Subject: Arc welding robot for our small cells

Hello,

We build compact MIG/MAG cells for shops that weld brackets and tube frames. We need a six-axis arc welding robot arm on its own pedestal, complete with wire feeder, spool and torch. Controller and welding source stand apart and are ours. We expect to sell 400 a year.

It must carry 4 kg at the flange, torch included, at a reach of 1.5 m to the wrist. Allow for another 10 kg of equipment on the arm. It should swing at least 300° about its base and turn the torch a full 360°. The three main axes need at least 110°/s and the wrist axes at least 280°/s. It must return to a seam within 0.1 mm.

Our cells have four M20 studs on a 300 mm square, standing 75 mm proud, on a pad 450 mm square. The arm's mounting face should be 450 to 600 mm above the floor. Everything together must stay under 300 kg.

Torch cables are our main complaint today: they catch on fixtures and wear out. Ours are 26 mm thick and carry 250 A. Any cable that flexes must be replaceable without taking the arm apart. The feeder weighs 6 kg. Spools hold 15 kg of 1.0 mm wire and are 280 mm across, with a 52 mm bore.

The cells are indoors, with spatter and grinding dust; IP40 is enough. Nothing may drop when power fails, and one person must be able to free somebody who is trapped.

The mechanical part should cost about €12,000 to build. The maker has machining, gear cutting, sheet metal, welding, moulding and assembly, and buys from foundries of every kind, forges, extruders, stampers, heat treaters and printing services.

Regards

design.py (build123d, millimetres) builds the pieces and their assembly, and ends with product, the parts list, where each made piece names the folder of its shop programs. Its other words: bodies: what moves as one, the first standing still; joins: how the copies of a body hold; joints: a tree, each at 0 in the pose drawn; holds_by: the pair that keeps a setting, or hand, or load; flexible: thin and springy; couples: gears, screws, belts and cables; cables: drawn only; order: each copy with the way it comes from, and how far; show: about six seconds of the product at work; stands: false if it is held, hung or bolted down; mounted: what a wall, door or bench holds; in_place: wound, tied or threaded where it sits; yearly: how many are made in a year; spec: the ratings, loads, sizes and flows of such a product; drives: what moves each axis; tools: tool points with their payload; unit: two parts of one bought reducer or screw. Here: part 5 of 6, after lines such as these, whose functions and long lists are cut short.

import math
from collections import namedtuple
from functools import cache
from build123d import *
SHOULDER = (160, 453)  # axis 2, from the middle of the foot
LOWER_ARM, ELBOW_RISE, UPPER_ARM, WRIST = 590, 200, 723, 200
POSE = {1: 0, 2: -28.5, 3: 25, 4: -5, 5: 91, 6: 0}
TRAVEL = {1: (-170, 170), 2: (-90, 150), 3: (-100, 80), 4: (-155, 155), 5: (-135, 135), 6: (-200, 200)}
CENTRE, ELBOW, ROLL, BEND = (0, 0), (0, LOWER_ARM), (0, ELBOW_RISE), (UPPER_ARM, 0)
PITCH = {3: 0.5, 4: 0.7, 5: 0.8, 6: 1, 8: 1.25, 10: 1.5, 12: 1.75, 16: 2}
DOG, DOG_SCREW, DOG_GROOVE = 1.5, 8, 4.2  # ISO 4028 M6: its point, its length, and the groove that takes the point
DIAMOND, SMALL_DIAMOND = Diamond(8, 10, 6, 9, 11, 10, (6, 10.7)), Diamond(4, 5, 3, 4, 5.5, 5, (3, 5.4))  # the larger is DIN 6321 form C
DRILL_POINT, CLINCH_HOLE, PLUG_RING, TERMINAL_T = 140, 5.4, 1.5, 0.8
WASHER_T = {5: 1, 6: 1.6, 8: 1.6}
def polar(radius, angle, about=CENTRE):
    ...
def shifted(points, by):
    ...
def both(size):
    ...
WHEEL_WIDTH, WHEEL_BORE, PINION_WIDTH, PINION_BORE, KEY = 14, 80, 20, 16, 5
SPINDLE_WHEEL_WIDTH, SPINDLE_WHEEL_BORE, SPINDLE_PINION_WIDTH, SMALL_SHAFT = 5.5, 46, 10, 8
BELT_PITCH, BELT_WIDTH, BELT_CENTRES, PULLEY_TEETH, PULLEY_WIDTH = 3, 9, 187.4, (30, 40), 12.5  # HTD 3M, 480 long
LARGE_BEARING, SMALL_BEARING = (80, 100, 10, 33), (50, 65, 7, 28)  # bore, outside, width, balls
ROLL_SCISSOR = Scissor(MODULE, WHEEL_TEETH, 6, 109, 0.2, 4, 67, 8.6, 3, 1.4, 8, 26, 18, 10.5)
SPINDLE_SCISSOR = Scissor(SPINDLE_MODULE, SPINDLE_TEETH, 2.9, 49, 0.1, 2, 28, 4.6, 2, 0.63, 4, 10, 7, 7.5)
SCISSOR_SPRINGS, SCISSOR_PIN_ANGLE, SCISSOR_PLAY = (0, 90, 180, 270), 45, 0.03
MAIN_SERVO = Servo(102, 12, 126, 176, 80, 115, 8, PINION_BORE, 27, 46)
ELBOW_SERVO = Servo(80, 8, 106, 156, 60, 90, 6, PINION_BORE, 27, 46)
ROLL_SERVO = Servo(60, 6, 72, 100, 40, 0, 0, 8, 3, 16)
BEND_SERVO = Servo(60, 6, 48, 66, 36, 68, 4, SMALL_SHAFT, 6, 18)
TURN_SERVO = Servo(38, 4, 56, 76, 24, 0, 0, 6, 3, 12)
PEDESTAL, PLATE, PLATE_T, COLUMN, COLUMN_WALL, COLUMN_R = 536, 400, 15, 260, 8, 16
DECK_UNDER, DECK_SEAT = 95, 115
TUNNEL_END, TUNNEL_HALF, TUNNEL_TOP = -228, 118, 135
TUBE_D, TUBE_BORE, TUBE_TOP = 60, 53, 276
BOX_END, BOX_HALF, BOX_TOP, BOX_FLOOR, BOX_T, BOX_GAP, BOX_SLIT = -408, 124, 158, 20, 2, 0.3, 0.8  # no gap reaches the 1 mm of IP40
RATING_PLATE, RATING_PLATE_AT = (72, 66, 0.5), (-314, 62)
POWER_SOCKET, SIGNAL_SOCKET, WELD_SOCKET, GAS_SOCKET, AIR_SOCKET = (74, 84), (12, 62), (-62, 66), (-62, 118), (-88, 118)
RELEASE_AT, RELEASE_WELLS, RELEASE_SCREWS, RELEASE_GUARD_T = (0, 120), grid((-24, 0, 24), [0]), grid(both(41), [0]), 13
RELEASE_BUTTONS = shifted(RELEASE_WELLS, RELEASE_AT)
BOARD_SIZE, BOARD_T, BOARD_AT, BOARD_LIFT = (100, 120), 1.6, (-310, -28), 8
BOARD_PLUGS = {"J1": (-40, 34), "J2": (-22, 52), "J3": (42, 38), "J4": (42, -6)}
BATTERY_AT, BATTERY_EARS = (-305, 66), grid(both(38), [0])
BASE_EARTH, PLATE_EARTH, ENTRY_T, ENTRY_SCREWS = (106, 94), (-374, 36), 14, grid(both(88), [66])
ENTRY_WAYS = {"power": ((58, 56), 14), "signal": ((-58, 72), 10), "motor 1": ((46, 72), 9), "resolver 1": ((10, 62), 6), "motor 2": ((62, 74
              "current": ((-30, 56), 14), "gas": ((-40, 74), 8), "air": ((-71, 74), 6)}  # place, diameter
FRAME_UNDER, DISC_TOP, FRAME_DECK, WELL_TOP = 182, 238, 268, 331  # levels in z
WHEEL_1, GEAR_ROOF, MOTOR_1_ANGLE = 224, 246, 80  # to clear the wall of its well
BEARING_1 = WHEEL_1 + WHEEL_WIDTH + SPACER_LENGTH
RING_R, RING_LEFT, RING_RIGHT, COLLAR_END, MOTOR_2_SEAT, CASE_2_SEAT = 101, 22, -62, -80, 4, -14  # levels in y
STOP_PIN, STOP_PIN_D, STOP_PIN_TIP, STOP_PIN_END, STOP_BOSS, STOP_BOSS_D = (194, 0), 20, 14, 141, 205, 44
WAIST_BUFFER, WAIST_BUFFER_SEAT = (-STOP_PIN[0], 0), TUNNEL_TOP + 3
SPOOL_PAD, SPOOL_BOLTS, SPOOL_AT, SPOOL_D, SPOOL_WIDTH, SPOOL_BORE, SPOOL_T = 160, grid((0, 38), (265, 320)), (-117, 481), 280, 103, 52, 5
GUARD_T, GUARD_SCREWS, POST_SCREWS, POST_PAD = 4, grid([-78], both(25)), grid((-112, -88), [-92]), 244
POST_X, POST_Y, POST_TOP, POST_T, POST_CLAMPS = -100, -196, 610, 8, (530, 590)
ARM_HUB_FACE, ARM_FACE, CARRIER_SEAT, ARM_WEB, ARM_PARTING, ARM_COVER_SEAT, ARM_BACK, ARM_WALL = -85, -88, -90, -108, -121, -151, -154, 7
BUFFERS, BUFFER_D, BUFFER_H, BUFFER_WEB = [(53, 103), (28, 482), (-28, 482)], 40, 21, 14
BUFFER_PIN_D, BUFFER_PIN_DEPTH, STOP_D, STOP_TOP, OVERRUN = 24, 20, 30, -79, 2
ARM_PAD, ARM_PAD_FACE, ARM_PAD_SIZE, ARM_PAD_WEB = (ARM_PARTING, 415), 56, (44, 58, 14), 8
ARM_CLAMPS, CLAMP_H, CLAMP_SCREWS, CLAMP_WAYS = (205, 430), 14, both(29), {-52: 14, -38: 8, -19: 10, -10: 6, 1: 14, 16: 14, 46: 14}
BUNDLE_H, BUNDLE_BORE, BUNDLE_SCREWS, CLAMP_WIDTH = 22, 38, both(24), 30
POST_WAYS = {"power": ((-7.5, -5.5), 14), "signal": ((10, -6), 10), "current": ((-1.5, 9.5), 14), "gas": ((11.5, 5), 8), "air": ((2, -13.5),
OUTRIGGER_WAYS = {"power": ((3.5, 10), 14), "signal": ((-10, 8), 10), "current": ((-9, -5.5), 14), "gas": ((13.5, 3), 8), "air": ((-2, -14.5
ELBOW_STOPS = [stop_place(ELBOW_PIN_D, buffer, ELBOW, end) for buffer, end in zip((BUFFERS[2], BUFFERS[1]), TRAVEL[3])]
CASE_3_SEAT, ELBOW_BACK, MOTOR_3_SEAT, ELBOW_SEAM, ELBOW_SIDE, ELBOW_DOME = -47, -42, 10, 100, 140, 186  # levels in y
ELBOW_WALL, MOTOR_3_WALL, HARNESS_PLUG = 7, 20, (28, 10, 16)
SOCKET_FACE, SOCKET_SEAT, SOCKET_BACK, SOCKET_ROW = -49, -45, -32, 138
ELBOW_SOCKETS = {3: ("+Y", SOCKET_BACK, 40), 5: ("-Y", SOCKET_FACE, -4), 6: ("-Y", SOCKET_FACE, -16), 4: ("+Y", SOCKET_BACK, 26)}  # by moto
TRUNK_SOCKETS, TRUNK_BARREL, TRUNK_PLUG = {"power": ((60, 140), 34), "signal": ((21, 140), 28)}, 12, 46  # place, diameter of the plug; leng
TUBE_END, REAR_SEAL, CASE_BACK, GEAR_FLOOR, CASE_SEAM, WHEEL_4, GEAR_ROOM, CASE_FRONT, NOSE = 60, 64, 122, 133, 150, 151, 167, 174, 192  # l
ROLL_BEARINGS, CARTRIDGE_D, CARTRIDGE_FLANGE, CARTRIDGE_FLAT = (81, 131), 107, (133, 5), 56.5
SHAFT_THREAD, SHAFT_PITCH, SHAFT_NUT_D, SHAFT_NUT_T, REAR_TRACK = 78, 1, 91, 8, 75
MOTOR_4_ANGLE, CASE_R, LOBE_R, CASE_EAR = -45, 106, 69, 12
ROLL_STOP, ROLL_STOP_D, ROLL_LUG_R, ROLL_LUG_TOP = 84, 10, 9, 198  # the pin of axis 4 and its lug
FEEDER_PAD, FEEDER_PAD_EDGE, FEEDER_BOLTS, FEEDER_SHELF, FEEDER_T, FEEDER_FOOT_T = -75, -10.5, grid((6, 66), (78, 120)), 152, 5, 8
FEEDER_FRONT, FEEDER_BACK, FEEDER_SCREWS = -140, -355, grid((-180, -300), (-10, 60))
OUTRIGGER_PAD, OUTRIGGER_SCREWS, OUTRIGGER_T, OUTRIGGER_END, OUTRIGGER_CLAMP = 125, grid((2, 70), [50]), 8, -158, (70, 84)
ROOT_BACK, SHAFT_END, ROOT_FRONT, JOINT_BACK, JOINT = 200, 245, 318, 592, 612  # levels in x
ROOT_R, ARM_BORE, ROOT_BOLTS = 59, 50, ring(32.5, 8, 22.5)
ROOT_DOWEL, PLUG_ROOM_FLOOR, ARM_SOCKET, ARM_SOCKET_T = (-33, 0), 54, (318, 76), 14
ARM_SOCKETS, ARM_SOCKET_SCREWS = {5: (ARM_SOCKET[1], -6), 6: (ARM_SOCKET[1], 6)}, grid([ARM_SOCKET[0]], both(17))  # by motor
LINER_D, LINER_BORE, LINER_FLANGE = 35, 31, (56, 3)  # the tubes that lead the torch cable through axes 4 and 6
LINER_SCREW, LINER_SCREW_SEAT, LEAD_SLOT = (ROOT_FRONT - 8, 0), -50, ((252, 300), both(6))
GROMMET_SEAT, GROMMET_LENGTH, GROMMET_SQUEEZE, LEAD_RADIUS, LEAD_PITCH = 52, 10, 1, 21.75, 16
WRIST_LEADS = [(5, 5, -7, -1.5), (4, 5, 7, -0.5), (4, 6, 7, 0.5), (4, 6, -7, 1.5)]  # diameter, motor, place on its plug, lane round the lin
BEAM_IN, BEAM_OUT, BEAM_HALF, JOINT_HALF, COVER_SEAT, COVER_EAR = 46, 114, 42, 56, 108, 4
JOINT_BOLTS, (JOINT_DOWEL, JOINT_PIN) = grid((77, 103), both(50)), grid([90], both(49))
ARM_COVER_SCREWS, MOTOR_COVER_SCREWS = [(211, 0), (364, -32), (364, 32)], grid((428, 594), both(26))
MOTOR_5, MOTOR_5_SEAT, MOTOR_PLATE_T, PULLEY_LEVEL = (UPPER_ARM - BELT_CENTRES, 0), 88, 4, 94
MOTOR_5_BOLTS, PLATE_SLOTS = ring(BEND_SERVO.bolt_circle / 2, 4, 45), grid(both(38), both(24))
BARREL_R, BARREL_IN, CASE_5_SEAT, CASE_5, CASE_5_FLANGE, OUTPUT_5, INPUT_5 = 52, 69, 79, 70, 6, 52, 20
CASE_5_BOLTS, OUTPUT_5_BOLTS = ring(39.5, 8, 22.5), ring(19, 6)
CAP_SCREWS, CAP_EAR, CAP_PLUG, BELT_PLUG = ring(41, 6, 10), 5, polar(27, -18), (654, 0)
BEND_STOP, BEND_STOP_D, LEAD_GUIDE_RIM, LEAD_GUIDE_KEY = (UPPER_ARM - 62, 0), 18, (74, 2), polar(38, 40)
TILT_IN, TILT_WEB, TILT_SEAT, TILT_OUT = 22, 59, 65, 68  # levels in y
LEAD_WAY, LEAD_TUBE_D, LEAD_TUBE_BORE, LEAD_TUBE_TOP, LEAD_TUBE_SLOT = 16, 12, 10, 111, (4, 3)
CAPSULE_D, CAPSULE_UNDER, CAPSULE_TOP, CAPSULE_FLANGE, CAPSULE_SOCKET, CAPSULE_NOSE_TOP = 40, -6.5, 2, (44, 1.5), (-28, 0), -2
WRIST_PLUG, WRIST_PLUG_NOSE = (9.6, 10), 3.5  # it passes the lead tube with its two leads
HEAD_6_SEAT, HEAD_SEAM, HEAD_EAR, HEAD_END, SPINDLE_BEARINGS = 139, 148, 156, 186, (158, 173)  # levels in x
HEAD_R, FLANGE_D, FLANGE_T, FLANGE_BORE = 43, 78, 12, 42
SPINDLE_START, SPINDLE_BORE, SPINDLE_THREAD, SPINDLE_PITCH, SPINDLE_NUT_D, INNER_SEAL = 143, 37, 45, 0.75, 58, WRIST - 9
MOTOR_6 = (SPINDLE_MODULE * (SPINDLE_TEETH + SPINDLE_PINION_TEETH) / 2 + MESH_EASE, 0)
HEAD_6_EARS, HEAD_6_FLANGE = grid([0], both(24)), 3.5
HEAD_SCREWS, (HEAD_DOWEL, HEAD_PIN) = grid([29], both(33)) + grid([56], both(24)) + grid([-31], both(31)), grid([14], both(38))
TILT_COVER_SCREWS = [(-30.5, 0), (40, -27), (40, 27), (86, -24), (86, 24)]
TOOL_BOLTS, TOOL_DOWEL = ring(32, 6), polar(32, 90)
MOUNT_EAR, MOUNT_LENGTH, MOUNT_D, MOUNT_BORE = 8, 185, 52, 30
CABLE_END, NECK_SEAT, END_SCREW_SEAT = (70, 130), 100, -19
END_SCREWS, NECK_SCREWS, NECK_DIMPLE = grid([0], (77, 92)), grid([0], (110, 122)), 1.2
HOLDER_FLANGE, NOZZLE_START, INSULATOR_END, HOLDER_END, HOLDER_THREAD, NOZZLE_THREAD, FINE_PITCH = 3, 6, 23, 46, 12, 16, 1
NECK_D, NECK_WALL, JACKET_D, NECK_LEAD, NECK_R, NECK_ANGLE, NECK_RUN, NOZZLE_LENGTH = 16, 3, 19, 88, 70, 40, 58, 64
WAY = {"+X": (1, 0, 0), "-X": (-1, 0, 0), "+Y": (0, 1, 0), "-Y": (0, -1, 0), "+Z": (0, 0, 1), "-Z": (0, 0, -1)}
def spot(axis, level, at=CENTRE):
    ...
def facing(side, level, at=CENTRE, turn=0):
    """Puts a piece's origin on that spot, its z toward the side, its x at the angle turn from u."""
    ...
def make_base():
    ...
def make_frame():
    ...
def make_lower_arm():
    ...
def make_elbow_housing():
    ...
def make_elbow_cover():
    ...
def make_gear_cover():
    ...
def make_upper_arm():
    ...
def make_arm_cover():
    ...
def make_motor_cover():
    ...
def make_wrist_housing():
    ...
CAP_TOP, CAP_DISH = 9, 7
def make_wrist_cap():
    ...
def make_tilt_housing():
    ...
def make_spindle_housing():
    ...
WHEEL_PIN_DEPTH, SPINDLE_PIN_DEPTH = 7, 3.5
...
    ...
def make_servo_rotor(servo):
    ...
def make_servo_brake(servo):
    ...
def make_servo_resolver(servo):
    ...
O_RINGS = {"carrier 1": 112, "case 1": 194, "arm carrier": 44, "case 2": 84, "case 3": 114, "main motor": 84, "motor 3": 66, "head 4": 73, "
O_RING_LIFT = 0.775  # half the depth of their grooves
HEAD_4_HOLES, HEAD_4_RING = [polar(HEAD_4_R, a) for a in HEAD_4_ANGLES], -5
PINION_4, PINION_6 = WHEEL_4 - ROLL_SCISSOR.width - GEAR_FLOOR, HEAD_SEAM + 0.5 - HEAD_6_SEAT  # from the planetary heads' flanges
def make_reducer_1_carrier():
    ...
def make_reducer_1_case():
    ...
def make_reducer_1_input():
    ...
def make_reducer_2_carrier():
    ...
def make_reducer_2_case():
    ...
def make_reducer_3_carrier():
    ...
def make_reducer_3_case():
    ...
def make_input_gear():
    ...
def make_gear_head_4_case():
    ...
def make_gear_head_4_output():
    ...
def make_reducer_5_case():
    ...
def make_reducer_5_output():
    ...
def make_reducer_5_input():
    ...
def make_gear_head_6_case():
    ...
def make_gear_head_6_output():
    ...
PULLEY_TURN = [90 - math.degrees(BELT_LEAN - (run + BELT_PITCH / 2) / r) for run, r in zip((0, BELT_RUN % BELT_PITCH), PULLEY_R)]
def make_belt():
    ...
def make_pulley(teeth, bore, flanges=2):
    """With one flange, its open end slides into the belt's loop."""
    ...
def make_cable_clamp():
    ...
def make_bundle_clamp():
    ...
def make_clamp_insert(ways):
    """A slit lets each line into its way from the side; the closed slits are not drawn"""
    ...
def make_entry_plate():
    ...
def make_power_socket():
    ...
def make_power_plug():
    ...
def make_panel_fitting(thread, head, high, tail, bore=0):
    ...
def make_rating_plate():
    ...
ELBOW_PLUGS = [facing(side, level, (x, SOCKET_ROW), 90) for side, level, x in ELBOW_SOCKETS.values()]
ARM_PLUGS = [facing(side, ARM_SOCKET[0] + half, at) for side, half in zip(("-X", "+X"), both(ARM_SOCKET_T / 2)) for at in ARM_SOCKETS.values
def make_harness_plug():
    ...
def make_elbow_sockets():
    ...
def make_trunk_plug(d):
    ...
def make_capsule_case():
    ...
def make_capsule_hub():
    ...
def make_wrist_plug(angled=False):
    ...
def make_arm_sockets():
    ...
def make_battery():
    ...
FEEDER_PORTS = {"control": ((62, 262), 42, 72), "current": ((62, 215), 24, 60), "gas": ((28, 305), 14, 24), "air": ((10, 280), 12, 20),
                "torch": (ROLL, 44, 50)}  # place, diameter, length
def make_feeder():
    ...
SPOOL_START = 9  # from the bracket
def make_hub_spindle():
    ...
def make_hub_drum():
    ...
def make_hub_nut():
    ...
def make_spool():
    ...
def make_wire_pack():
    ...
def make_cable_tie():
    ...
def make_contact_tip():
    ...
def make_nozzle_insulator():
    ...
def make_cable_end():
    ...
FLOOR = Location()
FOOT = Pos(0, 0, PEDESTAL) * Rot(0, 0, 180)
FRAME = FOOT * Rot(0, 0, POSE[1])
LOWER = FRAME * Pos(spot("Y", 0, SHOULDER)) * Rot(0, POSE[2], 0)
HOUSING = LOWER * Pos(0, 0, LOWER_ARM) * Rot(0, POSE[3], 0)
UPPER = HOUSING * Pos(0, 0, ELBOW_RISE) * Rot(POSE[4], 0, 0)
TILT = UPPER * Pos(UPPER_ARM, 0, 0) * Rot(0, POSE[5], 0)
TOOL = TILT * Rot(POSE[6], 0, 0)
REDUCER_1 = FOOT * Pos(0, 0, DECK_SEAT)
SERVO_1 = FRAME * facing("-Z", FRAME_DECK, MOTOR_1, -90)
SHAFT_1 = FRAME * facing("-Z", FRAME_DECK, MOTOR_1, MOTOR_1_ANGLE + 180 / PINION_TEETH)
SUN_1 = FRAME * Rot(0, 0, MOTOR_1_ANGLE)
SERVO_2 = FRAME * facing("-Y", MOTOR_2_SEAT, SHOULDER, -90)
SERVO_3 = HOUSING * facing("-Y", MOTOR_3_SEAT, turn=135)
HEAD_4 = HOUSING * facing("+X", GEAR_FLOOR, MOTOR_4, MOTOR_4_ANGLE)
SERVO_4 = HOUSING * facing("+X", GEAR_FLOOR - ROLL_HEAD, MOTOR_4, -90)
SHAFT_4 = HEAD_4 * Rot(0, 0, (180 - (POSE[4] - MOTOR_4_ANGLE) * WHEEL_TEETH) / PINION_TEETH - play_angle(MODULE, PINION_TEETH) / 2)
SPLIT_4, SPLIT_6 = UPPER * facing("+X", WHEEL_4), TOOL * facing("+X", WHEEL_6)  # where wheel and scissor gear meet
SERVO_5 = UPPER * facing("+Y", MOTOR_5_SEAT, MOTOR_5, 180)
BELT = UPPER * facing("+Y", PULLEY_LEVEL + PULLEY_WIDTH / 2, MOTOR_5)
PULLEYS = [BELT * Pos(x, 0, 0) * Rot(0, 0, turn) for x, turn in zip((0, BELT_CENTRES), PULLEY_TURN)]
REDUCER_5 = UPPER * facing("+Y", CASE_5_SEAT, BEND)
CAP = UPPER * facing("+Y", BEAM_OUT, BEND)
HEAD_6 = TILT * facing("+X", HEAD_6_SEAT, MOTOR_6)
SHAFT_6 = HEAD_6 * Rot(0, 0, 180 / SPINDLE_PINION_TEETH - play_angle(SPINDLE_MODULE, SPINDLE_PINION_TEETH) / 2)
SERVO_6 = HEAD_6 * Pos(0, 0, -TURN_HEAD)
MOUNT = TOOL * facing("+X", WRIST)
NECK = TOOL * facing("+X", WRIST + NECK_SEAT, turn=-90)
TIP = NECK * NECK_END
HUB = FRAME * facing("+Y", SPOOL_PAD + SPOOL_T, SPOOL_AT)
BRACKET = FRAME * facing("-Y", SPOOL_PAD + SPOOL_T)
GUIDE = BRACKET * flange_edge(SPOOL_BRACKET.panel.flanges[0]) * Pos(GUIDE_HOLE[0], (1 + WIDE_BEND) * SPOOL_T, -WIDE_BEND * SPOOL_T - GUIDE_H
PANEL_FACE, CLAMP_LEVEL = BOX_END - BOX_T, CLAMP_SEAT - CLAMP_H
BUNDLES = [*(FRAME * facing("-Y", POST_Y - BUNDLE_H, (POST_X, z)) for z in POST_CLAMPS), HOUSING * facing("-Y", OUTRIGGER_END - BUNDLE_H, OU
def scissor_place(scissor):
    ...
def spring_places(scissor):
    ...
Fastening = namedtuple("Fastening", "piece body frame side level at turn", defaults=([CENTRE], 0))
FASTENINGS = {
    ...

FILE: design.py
    "root": Fastening("Screw M8x90", "upper arm", UPPER, "+X", ROOT_FRONT, ROOT_BOLTS),
    "liner": Fastening("Screw M5x30", "upper arm", UPPER, "-Y", LINER_SCREW_SEAT, [LINER_SCREW]),
    "root dowel": Fastening("Dowel 6x16", "upper arm", UPPER, "+X", SHAFT_END - 8, [ROOT_DOWEL]),
    "roll stop": Fastening("Dowel 10x20", "upper arm", UPPER, "-X", ROOT_BACK + 14, [(ROLL_STOP, 0)]),
    "bend stop": Fastening("Screw M6x16", "upper arm", UPPER, "-Y", BARREL_IN - ARM_PAD_WEB, [BEND_STOP]),
    "arm sockets": Fastening("Screw M4x10", "upper arm", UPPER, "+Y", PLUG_ROOM_FLOOR + 4, ARM_SOCKET_SCREWS),
    "arm cover": Fastening("Screw M4x12", "upper arm", UPPER, "+Y", COVER_SEAT + COVER_EAR, ARM_COVER_SCREWS),
    "motor 5": Fastening("Screw M4x10", "upper arm", UPPER, "-Y", MOTOR_5_SEAT - BEND_SERVO.flange, shifted(MOTOR_5_BOLTS, MOTOR_5)),
    "motor plate": Fastening("Screw M5x12", "upper arm", UPPER, "-Y", MOTOR_5_SEAT, shifted(PLATE_SLOTS, MOTOR_5)),
    "motor cover": Fastening("Screw M4x12", "upper arm", UPPER, "-Y", BEAM_IN - COVER_EAR, MOTOR_COVER_SCREWS),
    "motor pulley": Fastening("Set screw M3x6", "rotor 5", PULLEYS[0], "+X", SMALL_SHAFT / 2 + 5.5),
    "wrist pulley": Fastening("Set screw M3x6", "input 5", PULLEYS[1], "+X", INPUT_5 / 2 + 5.5),
    "joint dowel": Fastening("Dowel 4x12", "upper arm", UPPER, "+X", JOINT - 7, [JOINT_DOWEL]),
    "joint pin": Fastening("Small diamond pin", "upper arm", UPPER, "+X", JOINT, [JOINT_PIN], 90),
    "joint": Fastening("Screw M5x30", "upper arm", UPPER, "-X", JOINT_BACK, JOINT_BOLTS),
    "case 5": Fastening("Screw M3x12", "upper arm", UPPER, "-Y", CASE_5_SEAT - CASE_5_FLANGE, shifted(CASE_5_BOLTS, BEND)),
    "cap": Fastening("Screw M3x12", "upper arm", CAP, "+Z", CAP_EAR, CAP_SCREWS),
    "vent": Fastening("Vent screw", "upper arm", CAP, "+Z", CAP_DISH - 0.5, [CAP_PLUG]),
    "belt plug": Fastening("Oil plug", "upper arm", UPPER, "+Y", BEAM_OUT - 2, [BELT_PLUG]),
    "output 5": Fastening("Screw M4x12", "wrist", TILT, "-Y", TILT_WEB, OUTPUT_5_BOLTS),
    "tilt cover": Fastening("Button screw M3x8", "wrist", TILT, "-Y", TILT_IN - BOX_T, TILT_COVER_SCREWS),
    "pinion 6": Fastening("Button screw M3x8", "pinion 6", SHAFT_6, "+Z", PINION_6 + SPINDLE_PINION_WIDTH + 1),
    "head 6": Fastening("Screw M4x12", "wrist", HEAD_6, "+Z", HEAD_6_FLANGE, HEAD_6_EARS),
    "grease 6": Fastening("Screw M5x8", "wrist", TILT, "+X", HEAD_EAR + 1, shifted(HEAD_6_EARS, MOTOR_6)),
    "head dowel": Fastening("Dowel 3x10", "wrist", TILT, "+X", HEAD_SEAM - 5, [HEAD_DOWEL]),
    "head pin": Fastening("Small diamond pin", "wrist", TILT, "+X", HEAD_SEAM, [HEAD_PIN], 90),
    "spindle housing": Fastening("Screw M4x16", "wrist", TILT, "+X", HEAD_EAR, HEAD_SCREWS),
    "scissor pin 6": Fastening("Spring pin 2x6", "flange", SPLIT_6, "-Z", SPINDLE_PIN_DEPTH, [polar(SPINDLE_SCISSOR.radius, SCISSOR_PIN_ANGLE)]),
    "tool dowel": Fastening("Dowel 4x12", "flange", MOUNT, "+Z", -7, [TOOL_DOWEL]),
    "mount washers": Fastening("Washer M5", "flange", MOUNT, "+Z", MOUNT_EAR, TOOL_BOLTS),
    "torch mount": Fastening("Screw M5x16", "flange", MOUNT, "+Z", MOUNT_EAR + WASHER_T[5], TOOL_BOLTS),
    "cable end washers": Fastening("Washer M6", "flange", MOUNT, "-X", END_SCREW_SEAT, END_SCREWS),
    "cable end": Fastening("Screw M6x12", "flange", MOUNT, "-X", END_SCREW_SEAT - WASHER_T[6], END_SCREWS),
    "neck": Fastening("Dog screw", "flange", MOUNT, "-X", NECK_DIMPLE - NECK_D / 2 - DOG_SCREW, NECK_SCREWS),
}


def places(piece):
    return [f.frame * facing(f.side, f.level, at, f.turn) for f in FASTENINGS.values() if f.piece == piece for at in f.at]


def fasteners(name):
    """The names of the copies of one fastening."""
    piece = FASTENINGS[name].piece
    owners = [key for key, f in FASTENINGS.items() if f.piece == piece for _ in f.at]
    return [f"{piece}-{k + 1}" for k, owner in enumerate(owners) if owner == name]


if __name__ == "__main__":
    assembly = Compound(children=[
        FLOOR * make_foot_plate(),  # Foot plate-1
        Pos(0, 0, PLATE_T) * make_column(),  # Column-1
        Pos(0, 0, PEDESTAL - PLATE_T) * make_top_plate(),  # Top plate-1
        FOOT * make_base(),  # Base-1
        REDUCER_1 * make_cable_tube(),  # Cable tube-1
        FOOT * facing("-X", TUNNEL_END, turn=180) * make_box(),  # Box-1
        FOOT * Pos(0, 0, BOX_TOP) * make_box_lid(),  # Box lid-1
        FOOT * facing("+X", PANEL_FACE) * make_connector_plate(),  # Connector plate-1
        FOOT * Pos(*BOARD_AT, BOX_FLOOR + BOARD_LIFT) * make_measurement_board(),  # Measurement board-1
        FOOT * Pos(*BATTERY_AT, BOX_FLOOR) * make_battery(),  # Battery-1
        FOOT * facing("+X", TUNNEL_END - BOX_T - ENTRY_T) * make_entry_plate(),  # Entry plate-1
        FOOT * facing("-X", PANEL_FACE, POWER_SOCKET) * make_power_socket(),  # Power socket-1
        FOOT * facing("-X", PANEL_FACE, POWER_SOCKET) * make_power_plug(),  # Power plug-1
        FOOT * facing("-X", PANEL_FACE, SIGNAL_SOCKET) * make_panel_fitting(20, 28, 20, 18),  # Signal socket-1
        FOOT * facing("-X", PANEL_FACE, WELD_SOCKET) * make_panel_fitting(20, 34, 24, 30),  # Current socket-1
        FOOT * facing("-X", PANEL_FACE, GAS_SOCKET) * make_panel_fitting(12, 18, 26, 24, 5),  # Gas coupling-1
        FOOT * facing("-X", PANEL_FACE, AIR_SOCKET) * make_panel_fitting(12, 18, 26, 24, 5),  # Gas coupling-2
        FOOT * facing("-X", PANEL_FACE, RELEASE_AT) * make_release_guard(),  # Release guard-1
        FOOT * Pos(*RATING_PLATE_AT, BOX_TOP + BOX_T) * make_rating_plate(),  # Rating plate-1
        REDUCER_1 * make_reducer_1_carrier(),  # Reducer 1 carrier-1
        REDUCER_1 * make_reducer_1_case(),  # Reducer 1 case-1
        SUN_1 * Pos(0, 0, DECK_SEAT) * make_reducer_1_input(),  # Reducer 1 input-1
        FRAME * Pos(0, 0, FRAME_UNDER - O_RING_LIFT) * make_o_ring(O_RINGS["case 1"]),  # O-ring 194-1
        REDUCER_1 * Pos(0, 0, O_RING_LIFT) * make_o_ring(O_RINGS["carrier 1"]),  # O-ring 112-1
        SUN_1 * Pos(0, 0, WHEEL_1) * make_wheel(),  # Wheel-1
        SUN_1 * Pos(0, 0, WHEEL_1 + WHEEL_WIDTH) * make_spacer(),  # Spacer-1
        FRAME * Pos(0, 0, BEARING_1) * make_balls(LARGE_BEARING),  # Large bearing balls-1
        FRAME * Pos(0, 0, BEARING_1) * make_outer_ring(LARGE_BEARING),  # Large bearing outer ring-1
        FRAME * Pos(0, 0, BEARING_1) * make_inner_ring(LARGE_BEARING),  # Large bearing inner ring-1
        FRAME * make_frame(),  # Frame-1
        FRAME * facing("-Z", FRAME_DECK) * make_lip_seal(60, 80, 8),  # Tube seal-1
        FRAME * Pos(*STOP_PIN, STOP_PIN_END) * make_stop_pin(),  # Stop pin-1
        SERVO_1 * make_servo_stator(MAIN_SERVO),  # Main motor stator-1
        SHAFT_1 * make_servo_rotor(MAIN_SERVO),  # Main motor rotor-1
        SERVO_1 * make_servo_brake(MAIN_SERVO),  # Main motor brake-1
        SERVO_1 * make_servo_resolver(MAIN_SERVO),  # Main motor resolver-1
        SHAFT_1 * Pos(0, 0, MAIN_SERVO.shoulder) * make_key(),  # Key-1
        SHAFT_1 * Pos(0, 0, MAIN_SERVO.shoulder) * make_pinion(),  # Pinion-1
        SHAFT_1 * Pos(0, 0, MAIN_SERVO.shoulder + PINION_WIDTH) * make_washer(5.3, 20, 1.5),  # End washer-1
        SERVO_1 * Pos(0, 0, -O_RING_LIFT) * make_o_ring(O_RINGS["main motor"]),  # O-ring 84-1
        SERVO_2 * make_servo_stator(MAIN_SERVO),  # Main motor stator-2
        SERVO_2 * make_servo_rotor(MAIN_SERVO),  # Main motor rotor-2
        SERVO_2 * make_servo_brake(MAIN_SERVO),  # Main motor brake-2
        SERVO_2 * make_servo_resolver(MAIN_SERVO),  # Main motor resolver-2
        SERVO_2 * Pos(0, 0, MAIN_SERVO.shoulder) * make_key(),  # Key-2
        SERVO_2 * Pos(0, 0, -O_RING_LIFT) * make_o_ring(O_RINGS["main motor"]),  # O-ring 84-2
        SERVO_2 * Pos(0, 0, MAIN_SERVO.shoulder) * make_input_gear(),  # Reducer 2 input-1
        FRAME * facing("+Y", CARRIER_SEAT, SHOULDER) * make_reducer_2_case(),  # Reducer 2 case-1
        LOWER * facing("+Y", CARRIER_SEAT) * make_reducer_2_carrier(),  # Reducer 2 carrier-1
        FRAME * facing("+Y", CASE_2_SEAT - O_RING_LIFT, SHOULDER) * make_o_ring(O_RINGS["case 2"]),  # O-ring 84-3
        LOWER * facing("+Y", CARRIER_SEAT + O_RING_LIFT) * make_o_ring(O_RINGS["arm carrier"]),  # O-ring 44-1
        FRAME * Pos(0, 0, FRAME_DECK) * make_guard(),  # Guard-1
        FRAME * Pos(0, 0, POST_PAD) * make_post(),  # Post-1
        BUNDLES[0] * Rot(180, 0, 0) * make_bundle_clamp(),  # Bundle clamp-1
        BUNDLES[1] * Rot(180, 0, 0) * make_bundle_clamp(),  # Bundle clamp-2
        BUNDLES[2] * Rot(180, 0, 0) * make_bundle_clamp(),  # Bundle clamp-3
        BUNDLES[0] * make_bundle_clamp(),  # Bundle clamp-4
        BUNDLES[1] * make_bundle_clamp(),  # Bundle clamp-5
        BUNDLES[2] * make_bundle_clamp(),  # Bundle clamp-6
        *[place * Rot(-90, 0, 0) * make_clamp_insert(POST_WAYS) for place in BUNDLES[:2]],  # Post insert
        BUNDLES[2] * Rot(-90, 0, 0) * make_clamp_insert(OUTRIGGER_WAYS),  # Outrigger insert-1
        BRACKET * make_spool_bracket(),  # Spool bracket-1
        GUIDE * make_panel_fitting(12, 18, 62, 18, 3),  # Wire guide-1
        HUB * make_hub_spindle(),  # Hub spindle-1
        HUB * make_hub_drum(),  # Hub drum-1
        HUB * Pos(0, 0, SPOOL_START + SPOOL_WIDTH) * make_hub_nut(),  # Hub nut-1
        HUB * Pos(0, 0, SPOOL_START) * make_spool(),  # Spool-1
        HUB * Pos(0, 0, SPOOL_START) * make_wire_pack(),  # Wire pack-1
        LOWER * make_lower_arm(),  # Lower arm-1
        LOWER * facing("-Y", ARM_COVER_SEAT) * make_shoulder_lid(),  # Shoulder lid-1
        LOWER * facing("-Y", ARM_COVER_SEAT, ELBOW) * make_elbow_lid(),  # Elbow lid-1
        LOWER * facing("+Y", ARM_HUB_FACE, BUFFERS[0]) * make_buffer(),  # Buffer-1
        LOWER * facing("+Y", ARM_HUB_FACE, BUFFERS[1]) * make_buffer(),  # Buffer-2
        LOWER * facing("+Y", ARM_HUB_FACE, BUFFERS[2]) * make_buffer(),  # Buffer-3
        FOOT * Pos(*WAIST_BUFFER, WAIST_BUFFER_SEAT) * make_buffer(),  # Buffer-4
        LOWER * facing("+Y", ARM_HUB_FACE - BUFFER_PIN_DEPTH, BUFFERS[0]) * make_buffer_pin(),  # Buffer pin-1
        LOWER * facing("+Y", ARM_HUB_FACE - BUFFER_PIN_DEPTH, BUFFERS[1]) * make_buffer_pin(),  # Buffer pin-2
        LOWER * facing("+Y", ARM_HUB_FACE - BUFFER_PIN_DEPTH, BUFFERS[2]) * make_buffer_pin(),  # Buffer pin-3
        FOOT * Pos(*WAIST_BUFFER, WAIST_BUFFER_SEAT - BUFFER_PIN_DEPTH) * make_buffer_pin(),  # Buffer pin-4
        LOWER * facing("+X", ARM_PAD_FACE, ARM_PAD) * make_washer(6.4, 12, ARM_PAD_WEB),  # Pad sleeve-1
        LOWER * facing("+X", ARM_PAD_FACE, ARM_PAD) * make_arm_pad(),  # Arm pad-1
        LOWER * facing("+Y", CLAMP_LEVEL, (0, ARM_CLAMPS[0])) * make_cable_clamp(),  # Cable clamp-1
        LOWER * facing("+Y", CLAMP_LEVEL, (0, ARM_CLAMPS[1])) * make_cable_clamp(),  # Cable clamp-2
        LOWER * facing("-Y", CLAMP_LEVEL, (0, ARM_CLAMPS[0])) * make_cable_clamp(),  # Cable clamp-3
        LOWER * facing("-Y", CLAMP_LEVEL, (0, ARM_CLAMPS[1])) * make_cable_clamp(),  # Cable clamp-4
        LOWER * facing("+Y", CARRIER_SEAT, ELBOW) * make_reducer_3_carrier(),  # Reducer 3 carrier-1
        HOUSING * facing("+Y", CASE_3_SEAT - O_RING_LIFT) * make_o_ring(O_RINGS["case 3"]),  # O-ring 114-1
        LOWER * facing("+Y", CARRIER_SEAT + O_RING_LIFT, ELBOW) * make_o_ring(O_RINGS["arm carrier"]),  # O-ring 44-2
        HOUSING * facing("+Y", CARRIER_SEAT) * make_reducer_3_case(),  # Reducer 3 case-1
        SERVO_3 * Pos(0, 0, ELBOW_SERVO.shoulder) * make_input_gear(),  # Reducer 3 input-1
        SERVO_3 * make_servo_stator(ELBOW_SERVO),  # Elbow motor stator-1
        SERVO_3 * make_servo_rotor(ELBOW_SERVO),  # Elbow motor rotor-1
        SERVO_3 * make_servo_brake(ELBOW_SERVO),  # Elbow motor brake-1
        SERVO_3 * make_servo_resolver(ELBOW_SERVO),  # Elbow motor resolver-1
        SERVO_3 * Pos(0, 0, ELBOW_SERVO.shoulder) * make_key(),  # Key-3
        SERVO_3 * Pos(0, 0, -O_RING_LIFT) * make_o_ring(O_RINGS["motor 3"]),  # O-ring 66-1
        HOUSING * make_elbow_housing(),  # Elbow housing-1
        HOUSING * make_elbow_cover(),  # Elbow cover-1
        HOUSING * make_gear_cover(),  # Gear cover-1
        HOUSING * facing("+Y", STOP_TOP, ELBOW_STOPS[0]) * make_elbow_stop(),  # Elbow stop-1
        HOUSING * facing("+Y", STOP_TOP, ELBOW_STOPS[1]) * make_elbow_stop(),  # Elbow stop-2
        SERVO_4 * make_servo_stator(ROLL_SERVO),  # Roll motor stator-1
        SERVO_4 * make_servo_rotor(ROLL_SERVO),  # Roll motor rotor-1
        SERVO_4 * make_servo_brake(ROLL_SERVO),  # Roll motor brake-1
        SERVO_4 * make_servo_resolver(ROLL_SERVO),  # Roll motor resolver-1
        HEAD_4 * make_gear_head_4_case(),  # Gear head 4 case-1
        SHAFT_4 * make_gear_head_4_output(),  # Gear head 4 output-1
        HEAD_4 * Pos(0, 0, HEAD_4_RING) * make_o_ring(O_RINGS["head 4"], 3),  # O-ring 73-1
        SHAFT_4 * Pos(0, 0, PINION_4) * make_key(),  # Key-4
        SHAFT_4 * Pos(0, 0, PINION_4) * make_pinion(),  # Pinion-2
        SHAFT_4 * Pos(0, 0, PINION_4 + PINION_WIDTH) * make_washer(5.3, 20, 1.5),  # End washer-2
        UPPER * facing("+X", 0) * make_hollow_shaft(),  # Hollow shaft-1
        SPLIT_4 * make_wheel(),  # Wheel-2
        SPLIT_4 * scissor_place(ROLL_SCISSOR) * make_roll_scissor(),  # Roll scissor-1
        *[SPLIT_4 * place * make_scissor_spring(ROLL_SCISSOR) for place in spring_places(ROLL_SCISSOR)],  # Roll spring
        HOUSING * facing("+X", 0, ROLL, MOTOR_4_ANGLE) * make_bearing_cartridge(),  # Bearing cartridge-1
        *[UPPER * facing("+X", level) * make_balls(LARGE_BEARING) for level in ROLL_BEARINGS],  # Roll bearing balls
        *[UPPER * facing("+X", level) * make_outer_ring(LARGE_BEARING) for level in ROLL_BEARINGS],  # Roll bearing outer ring
        *[UPPER * facing("+X", level) * make_inner_ring(LARGE_BEARING) for level in ROLL_BEARINGS],  # Roll bearing inner ring
        UPPER * facing("+X", CARTRIDGE_LAND[0]) * make_roll_spacer(),  # Roll spacer-1
        UPPER * facing("+X", SHAFT_NUT_START) * make_shaft_nut(),  # Shaft nut-1
        HOUSING * facing("+X", REAR_SEAL, ROLL) * make_lip_seal(REAR_TRACK, 95, 8),  # Rear seal-1
        HOUSING * facing("-X", NOSE, ROLL) * make_lip_seal(FRONT_TRACK, 100, 10),  # Front seal-1
        UPPER * facing("+X", NOSE) * make_v_ring(),  # V-ring-1
        UPPER * facing("+X", GROMMET_FLOOR - GROMMET_LENGTH) * make_grommet(),  # Grommet-1
        HOUSING * make_elbow_sockets(),  # Elbow sockets-1
        *[HOUSING * place * make_harness_plug() for place in ELBOW_PLUGS],  # Elbow plug
        HOUSING * facing("-Y", SOCKET_FACE, TRUNK_SOCKETS["power"][0]) * make_trunk_plug(TRUNK_SOCKETS["power"][1]),  # Power trunk plug-1
        HOUSING * facing("-Y", SOCKET_FACE, TRUNK_SOCKETS["signal"][0]) * make_trunk_plug(TRUNK_SOCKETS["signal"][1]),  # Signal trunk plug-1
        HOUSING * facing("+X", OUTRIGGER_PAD) * make_outrigger(),  # Outrigger-1
        HOUSING * Pos(0, 0, FEEDER_SHELF - FEEDER_T) * make_feeder_bracket(),  # Feeder bracket-1
        HOUSING * facing("+X", SHELF_FRONT) * make_feeder_foot(),  # Feeder foot-1
        HOUSING * make_feeder(),  # Feeder-1
        UPPER * make_upper_arm(),  # Upper arm-1
        UPPER * facing("+X", 0) * make_arm_liner(),  # Arm liner-1
        UPPER * make_arm_sockets(),  # Arm sockets-1
        *[UPPER * place * make_harness_plug() for place in ARM_PLUGS],  # Arm plug
        UPPER * make_arm_cover(),  # Arm cover-1
        UPPER * make_motor_cover(),  # Motor cover-1
        UPPER * make_wrist_housing(),  # Wrist housing-1
        CAP * make_wrist_cap(),  # Wrist cap-1
        CAP * make_lead_guide(),  # Lead guide-1
        CAP * make_capsule_case(),  # Capsule case-1
        CAP * Pos(*CAPSULE_SOCKET, CAPSULE_UNDER) * make_wrist_plug(True),  # Capsule plug-1
        TILT * facing("+Y", BEAM_OUT) * make_capsule_hub(),  # Capsule hub-1
        TILT * facing("+Y", LEAD_TUBE_TOP) * make_wrist_plug(),  # Wrist plug-1
        UPPER * facing("-Y", BARREL_IN, BEND_STOP) * make_washer(6.4, 12, ARM_PAD_WEB),  # Pad sleeve-2
        UPPER * facing("-Y", BARREL_IN, BEND_STOP) * make_washer(12, BEND_STOP_D, ARM_PAD_WEB),  # Wrist buffer-1
        SERVO_5 * make_motor_plate(),  # Motor plate-1
        SERVO_5 * make_servo_stator(BEND_SERVO),  # Bend motor stator-1
        SERVO_5 * Rot(0, 0, 180 + PULLEY_TURN[0]) * make_servo_rotor(BEND_SERVO),  # Bend motor rotor-1
        SERVO_5 * make_servo_brake(BEND_SERVO),  # Bend motor brake-1
        SERVO_5 * make_servo_resolver(BEND_SERVO),  # Bend motor resolver-1
        PULLEYS[0] * make_pulley(PULLEY_TEETH[0], SMALL_SHAFT, 1),  # Motor pulley-1
        PULLEYS[1] * make_pulley(PULLEY_TEETH[1], INPUT_5),  # Wrist pulley-1
        BELT * make_belt(),  # Belt-1
        REDUCER_5 * make_reducer_5_case(),  # Reducer 5 case-1

        REDUCER_5 * Rot(0, 0, PULLEY_TURN[1]) * make_reducer_5_input(),  # Reducer 5 input-1
        TILT * facing("+Y", CASE_5_SEAT) * make_reducer_5_output(),  # Reducer 5 output-1
        TILT * make_tilt_housing(),  # Tilt housing-1
        TILT * make_spindle_housing(),  # Spindle housing-1
        TILT * facing("+Y", 0) * make_lead_tube(),  # Lead tube-1
        TILT * facing("-Y", TILT_IN) * make_tilt_cover(),  # Tilt cover-1
        SERVO_6 * make_servo_stator(TURN_SERVO),  # Turn motor stator-1
        SERVO_6 * make_servo_rotor(TURN_SERVO),  # Turn motor rotor-1
        SERVO_6 * make_servo_brake(TURN_SERVO),  # Turn motor brake-1
        SERVO_6 * make_servo_resolver(TURN_SERVO),  # Turn motor resolver-1
        HEAD_6 * make_gear_head_6_case(),  # Gear head 6 case-1
        SHAFT_6 * make_gear_head_6_output(),  # Gear head 6 output-1
        SHAFT_6 * Pos(0, 0, PINION_6) * make_small_key(),  # Small key-1
        SHAFT_6 * Pos(0, 0, PINION_6 + SPINDLE_PINION_WIDTH) * make_washer(3.2, 12, 1),  # Small end washer-1
        SHAFT_6 * Pos(0, 0, PINION_6) * make_spindle_pinion(),  # Spindle pinion-1
        SPLIT_6 * make_spindle_wheel(),  # Spindle wheel-1
        SPLIT_6 * scissor_place(SPINDLE_SCISSOR) * make_spindle_scissor(),  # Spindle scissor-1
        *[SPLIT_6 * place * make_scissor_spring(SPINDLE_SCISSOR) for place in spring_places(SPINDLE_SCISSOR)],  # Spindle spring
        TOOL * facing("+X", 0) * make_spindle(),  # Spindle-1
        TILT * facing("+X", SPINDLE_BEARINGS[0]) * make_balls(SMALL_BEARING),  # Small bearing balls-1
        TILT * facing("+X", SPINDLE_BEARINGS[0]) * make_outer_ring(SMALL_BEARING),  # Small bearing outer ring-1
        TILT * facing("+X", SPINDLE_BEARINGS[0]) * make_inner_ring(SMALL_BEARING),  # Small bearing inner ring-1
        TILT * facing("+X", SPINDLE_BEARINGS[1]) * make_balls(SMALL_BEARING),  # Small bearing balls-2
        TILT * facing("+X", SPINDLE_BEARINGS[1]) * make_outer_ring(SMALL_BEARING),  # Small bearing outer ring-2
        TILT * facing("+X", SPINDLE_BEARINGS[1]) * make_inner_ring(SMALL_BEARING),  # Small bearing inner ring-2
        TILT * facing("-X", HEAD_END) * make_lip_seal(55, 68, 5),  # Spindle seal-1
        TOOL * facing("+X", SPINDLE_BEARINGS[0] + SMALL_BEARING[2]) * make_spindle_spacer(),  # Spindle spacer-1
        TOOL * facing("+X", SPINDLE_START) * make_spindle_nut(),  # Spindle nut-1
        TILT * facing("+X", 0) * make_wrist_tube(),  # Wrist tube-1
        TOOL * facing("-X", INNER_SEAL + 4) * make_lip_seal(LINER_D, FLANGE_BORE, 4),  # Inner seal-1
        MOUNT * make_torch_mount(),  # Torch mount-1
        MOUNT * make_cable_end(),  # Cable end-1
        MOUNT * Pos(0, 0, NECK_SEAT - O_RING_LIFT) * make_o_ring(O_RINGS["neck"]),  # O-ring 11-1
        MOUNT * make_sleeve(),  # Sleeve-1
        MOUNT * make_cable_tie(),  # Cable tie-1
        NECK * make_torch_neck(),  # Torch neck-1
        NECK * make_neck_jacket(),  # Neck jacket-1
        TIP * make_tip_holder(),  # Tip holder-1
        TIP * Pos(0, 0, HOLDER_END) * make_contact_tip(),  # Contact tip-1
        TIP * make_nozzle_insulator(),  # Nozzle insulator-1
        TIP * Pos(0, 0, NOZZLE_START) * make_nozzle(),  # Nozzle-1
        *[place * make_anchor_stud() for place in places("Anchor stud")],  # Anchor stud
        *[place * make_button_screw(3, 8) for place in places("Button screw M3x8")],  # Button screw M3x8
        *[place * make_button_screw(4, 6) for place in places("Button screw M4x6")],  # Button screw M4x6
        *[place * make_button_screw(4, 8) for place in places("Button screw M4x8")],  # Button screw M4x8
        *[place * make_clinch_nut() for place in places("Clinch nut")],  # Clinch nut
        *[place * make_dog_screw() for place in places("Dog screw")],  # Dog screw
        *[place * make_spring_pin(2, 6) for place in places("Spring pin 2x6")],  # Spring pin 2x6
        *[place * make_spring_pin(4, 12) for place in places("Spring pin 4x12")],  # Spring pin 4x12
        *[place * make_dowel(3, 10) for place in places("Dowel 3x10")],  # Dowel 3x10
        *[place * make_dowel(4, 12) for place in places("Dowel 4x12")],  # Dowel 4x12
        *[place * make_dowel(6, 16) for place in places("Dowel 6x16")],  # Dowel 6x16
        *[place * make_dowel(10, 20) for place in places("Dowel 10x20")],  # Dowel 10x20
        *[place * make_diamond_pin(DIAMOND) for place in places("Diamond pin")],  # Diamond pin
        *[place * make_diamond_pin(SMALL_DIAMOND) for place in places("Small diamond pin")],  # Small diamond pin
        *[place * make_washer(4.3, 9, TERMINAL_T) for place in places("Earth terminal")],  # Earth terminal
        *[place * make_nut(16, 24, 14.8) for place in places("Nut M16")],  # Nut M16
        *[place * make_nut(20, 30, 18) for place in places("Nut M20")],  # Nut M20
        *[place * make_oil_plug() for place in places("Oil plug")],  # Oil plug
        *[place * make_nut(12, 17, 4) for place in places("Panel nut M12")],  # Panel nut M12
        *[place * make_nut(20, 26, 4) for place in places("Panel nut M20")],  # Panel nut M20
        *[place * make_panel_fitting(12, 18, 9, 22) for place in places("Release button")],  # Release button
        *[place * make_hand_plug() for place in places("Hand plug")],  # Hand plug
        *[place * make_cap_screw(3, 12) for place in places("Screw M3x12")],  # Screw M3x12
        *[place * make_cap_screw(4, 10) for place in places("Screw M4x10")],  # Screw M4x10
        *[place * make_cap_screw(4, 12) for place in places("Screw M4x12")],  # Screw M4x12
        *[place * make_cap_screw(4, 16) for place in places("Screw M4x16")],  # Screw M4x16
        *[place * make_cap_screw(5, 8) for place in places("Screw M5x8")],  # Screw M5x8
        *[place * make_cap_screw(5, 12) for place in places("Screw M5x12")],  # Screw M5x12
        *[place * make_cap_screw(5, 16) for place in places("Screw M5x16")],  # Screw M5x16
        *[place * make_cap_screw(5, 20) for place in places("Screw M5x20")],  # Screw M5x20
        *[place * make_cap_screw(5, 30) for place in places("Screw M5x30")],  # Screw M5x30
        *[place * make_cap_screw(5, 40) for place in places("Screw M5x40")],  # Screw M5x40
        *[place * make_cap_screw(6, 12) for place in places("Screw M6x12")],  # Screw M6x12
        *[place * make_cap_screw(6, 16) for place in places("Screw M6x16")],  # Screw M6x16
        *[place * make_cap_screw(6, 20) for place in places("Screw M6x20")],  # Screw M6x20
        *[place * make_cap_screw(6, 25) for place in places("Screw M6x25")],  # Screw M6x25
        *[place * make_cap_screw(6, 30) for place in places("Screw M6x30")],  # Screw M6x30
        *[place * make_cap_screw(6, 35) for place in places("Screw M6x35")],  # Screw M6x35
        *[place * make_cap_screw(6, 40) for place in places("Screw M6x40")],  # Screw M6x40
        *[place * make_cap_screw(6, 50) for place in places("Screw M6x50")],  # Screw M6x50
        *[place * make_cap_screw(8, 16) for place in places("Screw M8x16")],  # Screw M8x16
        *[place * make_cap_screw(8, 20) for place in places("Screw M8x20")],  # Screw M8x20
        *[place * make_cap_screw(8, 25) for place in places("Screw M8x25")],  # Screw M8x25
        *[place * make_cap_screw(8, 35) for place in places("Screw M8x35")],  # Screw M8x35
        *[place * make_cap_screw(8, 90) for place in places("Screw M8x90")],  # Screw M8x90
        *[place * make_cap_screw(12, 35) for place in places("Screw M12x35")],  # Screw M12x35
        *[place * make_cap_screw(16, 60) for place in places("Screw M16x60")],  # Screw M16x60
        *[place * make_washer(12.2, 16, PLUG_RING) for place in places("Sealing ring")],  # Sealing ring
        *[place * make_set_screw(3, 6) for place in places("Set screw M3x6")],  # Set screw M3x6
        *[place * make_washer(3, 4.2, BOX_T + BOARD_LIFT) for place in places("Standoff")],  # Standoff
        *[place * make_cap_screw(4, 5) for place in places("Vent screw")],  # Vent screw
        *[place * make_washer(5.3, 10, WASHER_T[5]) for place in places("Washer M5")],  # Washer M5
        *[place * make_washer(6.4, 12, WASHER_T[6]) for place in places("Washer M6")],  # Washer M6
        *[place * make_washer(8.4, 16, WASHER_T[8]) for place in places("Washer M8")],  # Washer M8
        *[place * make_washer(17, 30, 3) for place in places("Washer M16")],  # Washer M16
        *[place * make_washer(21, 37, 3) for place in places("Washer M20")],  # Washer M20
    ])


# ================================================================ product
def point(frame, x=0, y=0, z=0):
    return [round(v, 4) for v in (frame * Pos(x, y, z)).position]


def way(frame, side):
    return [round(v, 7) for v in ((frame * Pos(WAY.get(side, side))).position - frame.position).normalized()]


def made(folder, material, finish):
    return {"folder": folder, "material": material, "finish": finish}


def bought(name, material, finish, grams, threads=()):
    return {"bought": name, "material": material, "finish": finish, "grams": grams, **({"threads": threads} if threads else {})}


def threads(d, points, start, end, pitch=None, male=False, axis="Z"):
    return [{"male": male, "d": d, "pitch": pitch or PITCH[d], "from": spot(axis, start, at), "to": spot(axis, end, at)} for at in points]


def servo_pieces(label, name, servo, grams):
    end = threads(5, [CENTRE], servo.tip, servo.tip - 13) if servo.shaft == PINION_BORE else ()
    return {f"{label} stator": bought(name, "aluminium, iron and copper", PAINT if servo == MAIN_SERVO else "black paint", round(0.6 * grams)),
            f"{label} rotor": bought(name, "steel", "steel", round(0.24 * grams), end),
            f"{label} brake": bought(name, "steel", "zinc steel", round(0.12 * grams)),
            f"{label} resolver": bought(name, "steel and copper", "copper", round(0.04 * grams))}


def hinge(name, on, moves, frame, side):
    return {"name": name, "type": "hinge", "on": on, "moves": moves, "at": point(frame), "axis": way(frame, side)}


def main_axis(n, on, moves, frame, side):
    return {**hinge(f"axis {n}", on, moves, frame, side), "range": [end - POSE[n] for end in TRAVEL[n]]}


def put(copies, frame=FLOOR, side="+Z", travel=150):
    return {"put": copies.split(", "), "from": way(frame, side), "travel": travel}


def fasten(name, travel=60):
    return put(", ".join(fasteners(name)), FASTENINGS[name].frame, FASTENINGS[name].side, travel)


def group(name, *steps):
    return {"group": name, "steps": list(steps)}


def numbered(piece, count):
    return [f"{piece}-{k + 1}" for k in range(count)]


def servo_copies(label, number=1):
    return ", ".join(f"{label} {part}-{number}" for part in ("stator", "rotor", "brake", "resolver"))


def bearing_copies(size, number):
    return ", ".join(f"{size} bearing {part}-{number}" for part in ("outer ring", "inner ring", "balls"))


def run(body, frame, *stations):
    """Stations (x, y, z, heading) of a cable on one body."""
    return [[body, point(frame, x, y, z), way(frame, heading)] for x, y, z, heading in stations]


def cable(d, *runs, finish="black rubber"):
    return {"d": d, "finish": finish, "through": [station for stations in runs for station in stations]}


def through_base(name, x, y):
    """From the box through the entry plate and up the tube of axis 1."""
    at, _ = ENTRY_WAYS[name]
    return (run("base", FOOT, (TUNNEL_END - 10, *at, "+X"), (-60, y, 40 - x, "+X"), (x, y, DECK_UNDER + 5, "+Z")) + run("frame", FRAME, (x, y, TUBE_TOP + 4, "+Z")))


def over_post(name, slot):
    """Round the post, up through its clamps, and in a slack loop past the shoulder."""
    (x, y), _ = POST_WAYS[name]
    across = POST_Y - BUNDLE_H + y
    return (run("frame", FRAME, (1.5 * x - 8, -75, 345 + y, "-Y"), (1.5 * x - 30, -185, 350 - y, (-0.3, -1, 0.2)), (POST_X + x, across, 490, "+Z"), (POST_X + x, across, POST_TOP, "+Z"),
                (POST_X + 58, across, POST_TOP + 58 - x, "+X"), (POST_X + 116 - x, across, POST_TOP, "-Z"))
            + run("lower arm", LOWER, (0.8 * slot - 56, CLAMP_LEVEL - 35 + y, -20, "+X"), (slot, CLAMP_LEVEL - 8, 45, (0, 0.2, 1))))


def up_the_arm(name, slot):
    """Through both clamps of the lower arm, and slack to the outrigger's clamp; axis 3 takes up 280 at most.

    The thin lines have a bow of about 300. Those of 14 have a loop of over 500 behind the elbow, and so never bend on less than 3.5 diameters
    """
    (x, y), d = OUTRIGGER_WAYS[name]
    across, (along, up) = OUTRIGGER_END - BUNDLE_H + y, OUTRIGGER_CLAMP
    bow = [(x + 12, across - 75, -25, (0.5, 0, 1))]
    loop = [(slot + 5, across - 80, slot / 4 - 90, (-1, -1, -0.2)), (slot - 70, across - 155, -40, "+Z"), (slot / 2 - 35, across - 90, 20 - y, (1, 1, -0.2))]
    return (run("lower arm", LOWER, (slot, CLAMP_LEVEL, ARM_CLAMPS[0] - 20, "+Z"), (slot, CLAMP_LEVEL, ARM_CLAMPS[1] + 16, "+Z"))
            + run("elbow", HOUSING, *(bow if d <= 10 else loop), (along + x, across, up - 16, "+Z"), (along + x, across, up + 16, "+Z")))


def to_trunk_plug(name):
    (x, z), _ = TRUNK_SOCKETS[name]
    return run("elbow", HOUSING, (x, SOCKET_FACE - TRUNK_PLUG, z, "+Y"))


def to_feeder(port, lane):
    at, _, length = FEEDER_PORTS[port]
    return run("elbow", HOUSING, (84 + lane, -125 - abs(lane), 235, (0.1, 0.6, 1)), (55 + lane, -10, 320 + lane, (-0.6, 0.8, 0.1)), (FEEDER_FRONT + length, *at, "-X"))


def gas_loop():
    """The gas hose stands in a loop before the feeder."""
    at, _, length = FEEDER_PORTS["gas"]
    return run("elbow", HOUSING, (62, -104, 215, (-0.7, 0.6, 1)), (-30, -62, 280, (-1, 0.7, 0)), (-76, -5, 252, (0, 1, -0.4)), (-43, 32, 240, "+X"), (-2, 36, 290, "+Z"),
               (-52, 30, 334, "-X"), (FEEDER_FRONT + length, *at, "-X"))


def from_elbow(motor, aside):
    side, level, x = ELBOW_SOCKETS[motor]
    return run("elbow", HOUSING, (x, level + sum(WAY[side]) * HARNESS_PLUG[2], SOCKET_ROW + aside, side))


def at_arm_plug(motor, aside, end):
    y, z = ARM_SOCKETS[motor]
    return run("upper arm", UPPER, (ARM_SOCKET[0] + end * (ARM_SOCKET_T / 2 + HARNESS_PLUG[2]), y + aside, z, "+X"))


def through_axis_4(motor, aside, lane):
    """From the elbow's socket in a loop that takes the twist, through the grommet, along the outside of the liner, and through the slot to its plug."""
    x, row, groove = ELBOW_SOCKETS[motor][2], math.copysign(2.7, lane), polar(LEAD_RADIUS, LEAD_PITCH * lane)
    sway = 0.4 * (groove[1] - row)
    return (from_elbow(motor, aside)
            + run("elbow", HOUSING, (x - 4, aside - 96, 160 + aside / 2, "+Z"), (-20 - 6 * lane, -60, 181, "+Y"),
                  (-12 - 6 * lane, 4, 181, (0.4, 1, 0)), (28, groove[0] + 4, ELBOW_RISE + groove[1] - 8, (1, 0, 0.3)))
            + run("upper arm", UPPER, (SHAFT_START, *groove, "+X"), (SHAFT_END - 7, *groove, "+X"), (255 - aside, 21.3, row + sway, (1, 0, -sway / 8)),
                  (272 - aside, 39, row, "+Y"), (272 - aside, 53, row, "+Y"))
            + at_arm_plug(motor, aside, -1))


def to_capsule(side):
    """Past motor 5 and between the belt's runs, to the angled plug under the twist capsule."""
    return (at_arm_plug(6, 7 * side, 1)
            + run("upper arm", UPPER, (495, 69 + 3 * side, 32.5, "+X"), (570, 72 + 3 * side, 32.5, (1, 0.15, 0)), (648, 91, 2 * side, (1, 0.2, -0.1)))
            + run("upper arm", CAP, (CAPSULE_SOCKET[0] - 6, -2 * side, CAPSULE_UNDER - WRIST_PLUG[1] + 3.5, "+X")))


def from_capsule(side):
    """From the plug in the capsule's hub down the lead tube to motor 6, all of which turn as one. The bow gives the slack for plugging."""
    z = 2 * side
    return (run("wrist", TILT, (0, LEAD_TUBE_TOP - WRIST_PLUG[1], z, "-Y"), (0, 46, z, "-Y"), (12, 34, z, "+X"), (21.5, 38.5, z, (1, 1.2, 0)))
            + to_motor("wrist", SERVO_6, TURN_SERVO, "+Z", z))


def to_motor(body, frame, servo, heading, aside=0):
    x, y, z = servo_plug(servo)
    return run(body, frame, (x, y + aside, z, heading))


def from_panel(at, depth, aside=0, up=0):
    return run("base", FOOT, (PANEL_FACE + depth, at[0] + aside, at[1] + up, "+X"))


def at_board(plug, heading, aside=0, along=0):
    x, y = shifted([BOARD_PLUGS[plug]], BOARD_AT)[0]
    return run("base", FOOT, (x + along, y + aside, BOX_FLOOR + BOARD_LIFT + BOARD_T + 8, heading))


CABLES = [
    # power trunk and signal trunk
    cable(14, from_panel(POWER_SOCKET, 18, up=-18), through_base("power", -14, -10), over_post("power", -52), up_the_arm("power", -52), to_trunk_plug("power")),
    cable(10, at_board("J4", (0, -0.5, 1)), through_base("signal", 0, -19), over_post("signal", -19), up_the_arm("signal", -19), to_trunk_plug("signal")),
    # motors 1 and 2: power with brake, and resolver
    cable(9, from_panel(POWER_SOCKET, 18, -6), through_base("motor 1", -6, 19), to_motor("frame", SERVO_1, MAIN_SERVO, "-Z", 8)),
    cable(6, at_board("J3", "+Z", 4), through_base("resolver 1", 4, 13), to_motor("frame", SERVO_1, MAIN_SERVO, "-Z", -8)),
    cable(9, from_panel(POWER_SOCKET, 18, 6, 14), through_base("motor 2", 18, 0), run("frame", FRAME, (65, 55, 358, (0.7, 0.7, 0)), (125, 75, 365, (1, 0.3, 0))), to_motor("frame", SERVO_2, MAIN_SERVO, "-Z", 8)),
    cable(6, at_board("J3", "+Z", -4), through_base("resolver 2", 14, 13), run("frame", FRAME, (72, 42, 350, (1, 0.3, 0.1)), (120, 78, 372, (1, 0.6, 0))), to_motor("frame", SERVO_2, MAIN_SERVO, "-Z", -8)),
    # motors 3 to 6: from each one's plug a screened lead for phases, earth and brake, and another for the resolver
    *[cable(d, from_elbow(3, -7 * side), run("elbow", HOUSING, (34, 15 - 5 * side, 106, (-0.6, 0.1, -1)), (-5, 27 - 4 * side, 88, (-1, 0.3, 0)), (-46 - 4 * side, 56, 76 + 3 * side, (-0.3, 1, -0.7))),
            to_motor("elbow", SERVO_3, ELBOW_SERVO, "-X", 5 * side)) for d, side in ((7, 1), (4, -1))],
    *[cable(d, from_elbow(4, -7 * side), run("elbow", HOUSING, (0, 10, SOCKET_ROW - 7 * side, "-X"), (-48 - 4 * side, 44, 134 - 5 * side, "+Y")),
            to_motor("elbow", SERVO_4, ROLL_SERVO, "+Z", 4 * side)) for d, side in ((6, 1), (4, -1))],
    *[cable(d, through_axis_4(motor, aside, lane)) for d, motor, aside, lane in WRIST_LEADS],
    *[cable(d, at_arm_plug(5, 7 * side, 1), to_motor("upper arm", SERVO_5, BEND_SERVO, "-X", 5 * side)) for d, side in ((5, -1), (4, 1))],
    *[cable(4, lead(side)) for lead in (to_capsule, from_capsule) for side in both(1)],
    # in the box: serial link and 24 V, battery, brake release, earth
    cable(6, from_panel(SIGNAL_SOCKET, 18), at_board("J1", "-Z")),
    *[cable(1.6, run("base", FOOT, (BATTERY_AT[0] - 20 + pin, BATTERY_AT[1] - 10, BOX_FLOOR + 18, "+Z")), at_board("J2", "-Z", along=pin), finish=f"{colour} plastic")
      for pin, colour in ((0, "red"), (2.5, "black"))],
    *[cable(3, from_panel((y, z), 22), run("base", FOOT, (PANEL_FACE + 54 - y / 2, 33 + y / 2, 0.7 * z + 33, "+Y"), (PANEL_FACE + 18, POWER_SOCKET[0] - 8 - y / 6, z / 3 + 72, "-X")))
      for y, z in RELEASE_BUTTONS],
    cable(3, from_panel(POWER_SOCKET, 18, 10, 26), run("base", FOOT, (TUNNEL_END - TERMINAL_T, BASE_EARTH[0] - 4, BASE_EARTH[1], "+X")), finish="#9db52c plastic"),
    cable(3, from_panel(POWER_SOCKET, 18, -14, -26), run("base", FOOT, (PLATE_EARTH[0], PLATE_EARTH[1] + 4, BOX_FLOOR + TERMINAL_T, (0, -0.6, -1))), finish="#9db52c plastic"),
    # welding current, gas, air, and the feeder's control cable from the floor
    cable(14, from_panel(WELD_SOCKET, 30), through_base("current", -16, 6), over_post("current", 1), up_the_arm("current", 1), to_feeder("current", -14)),
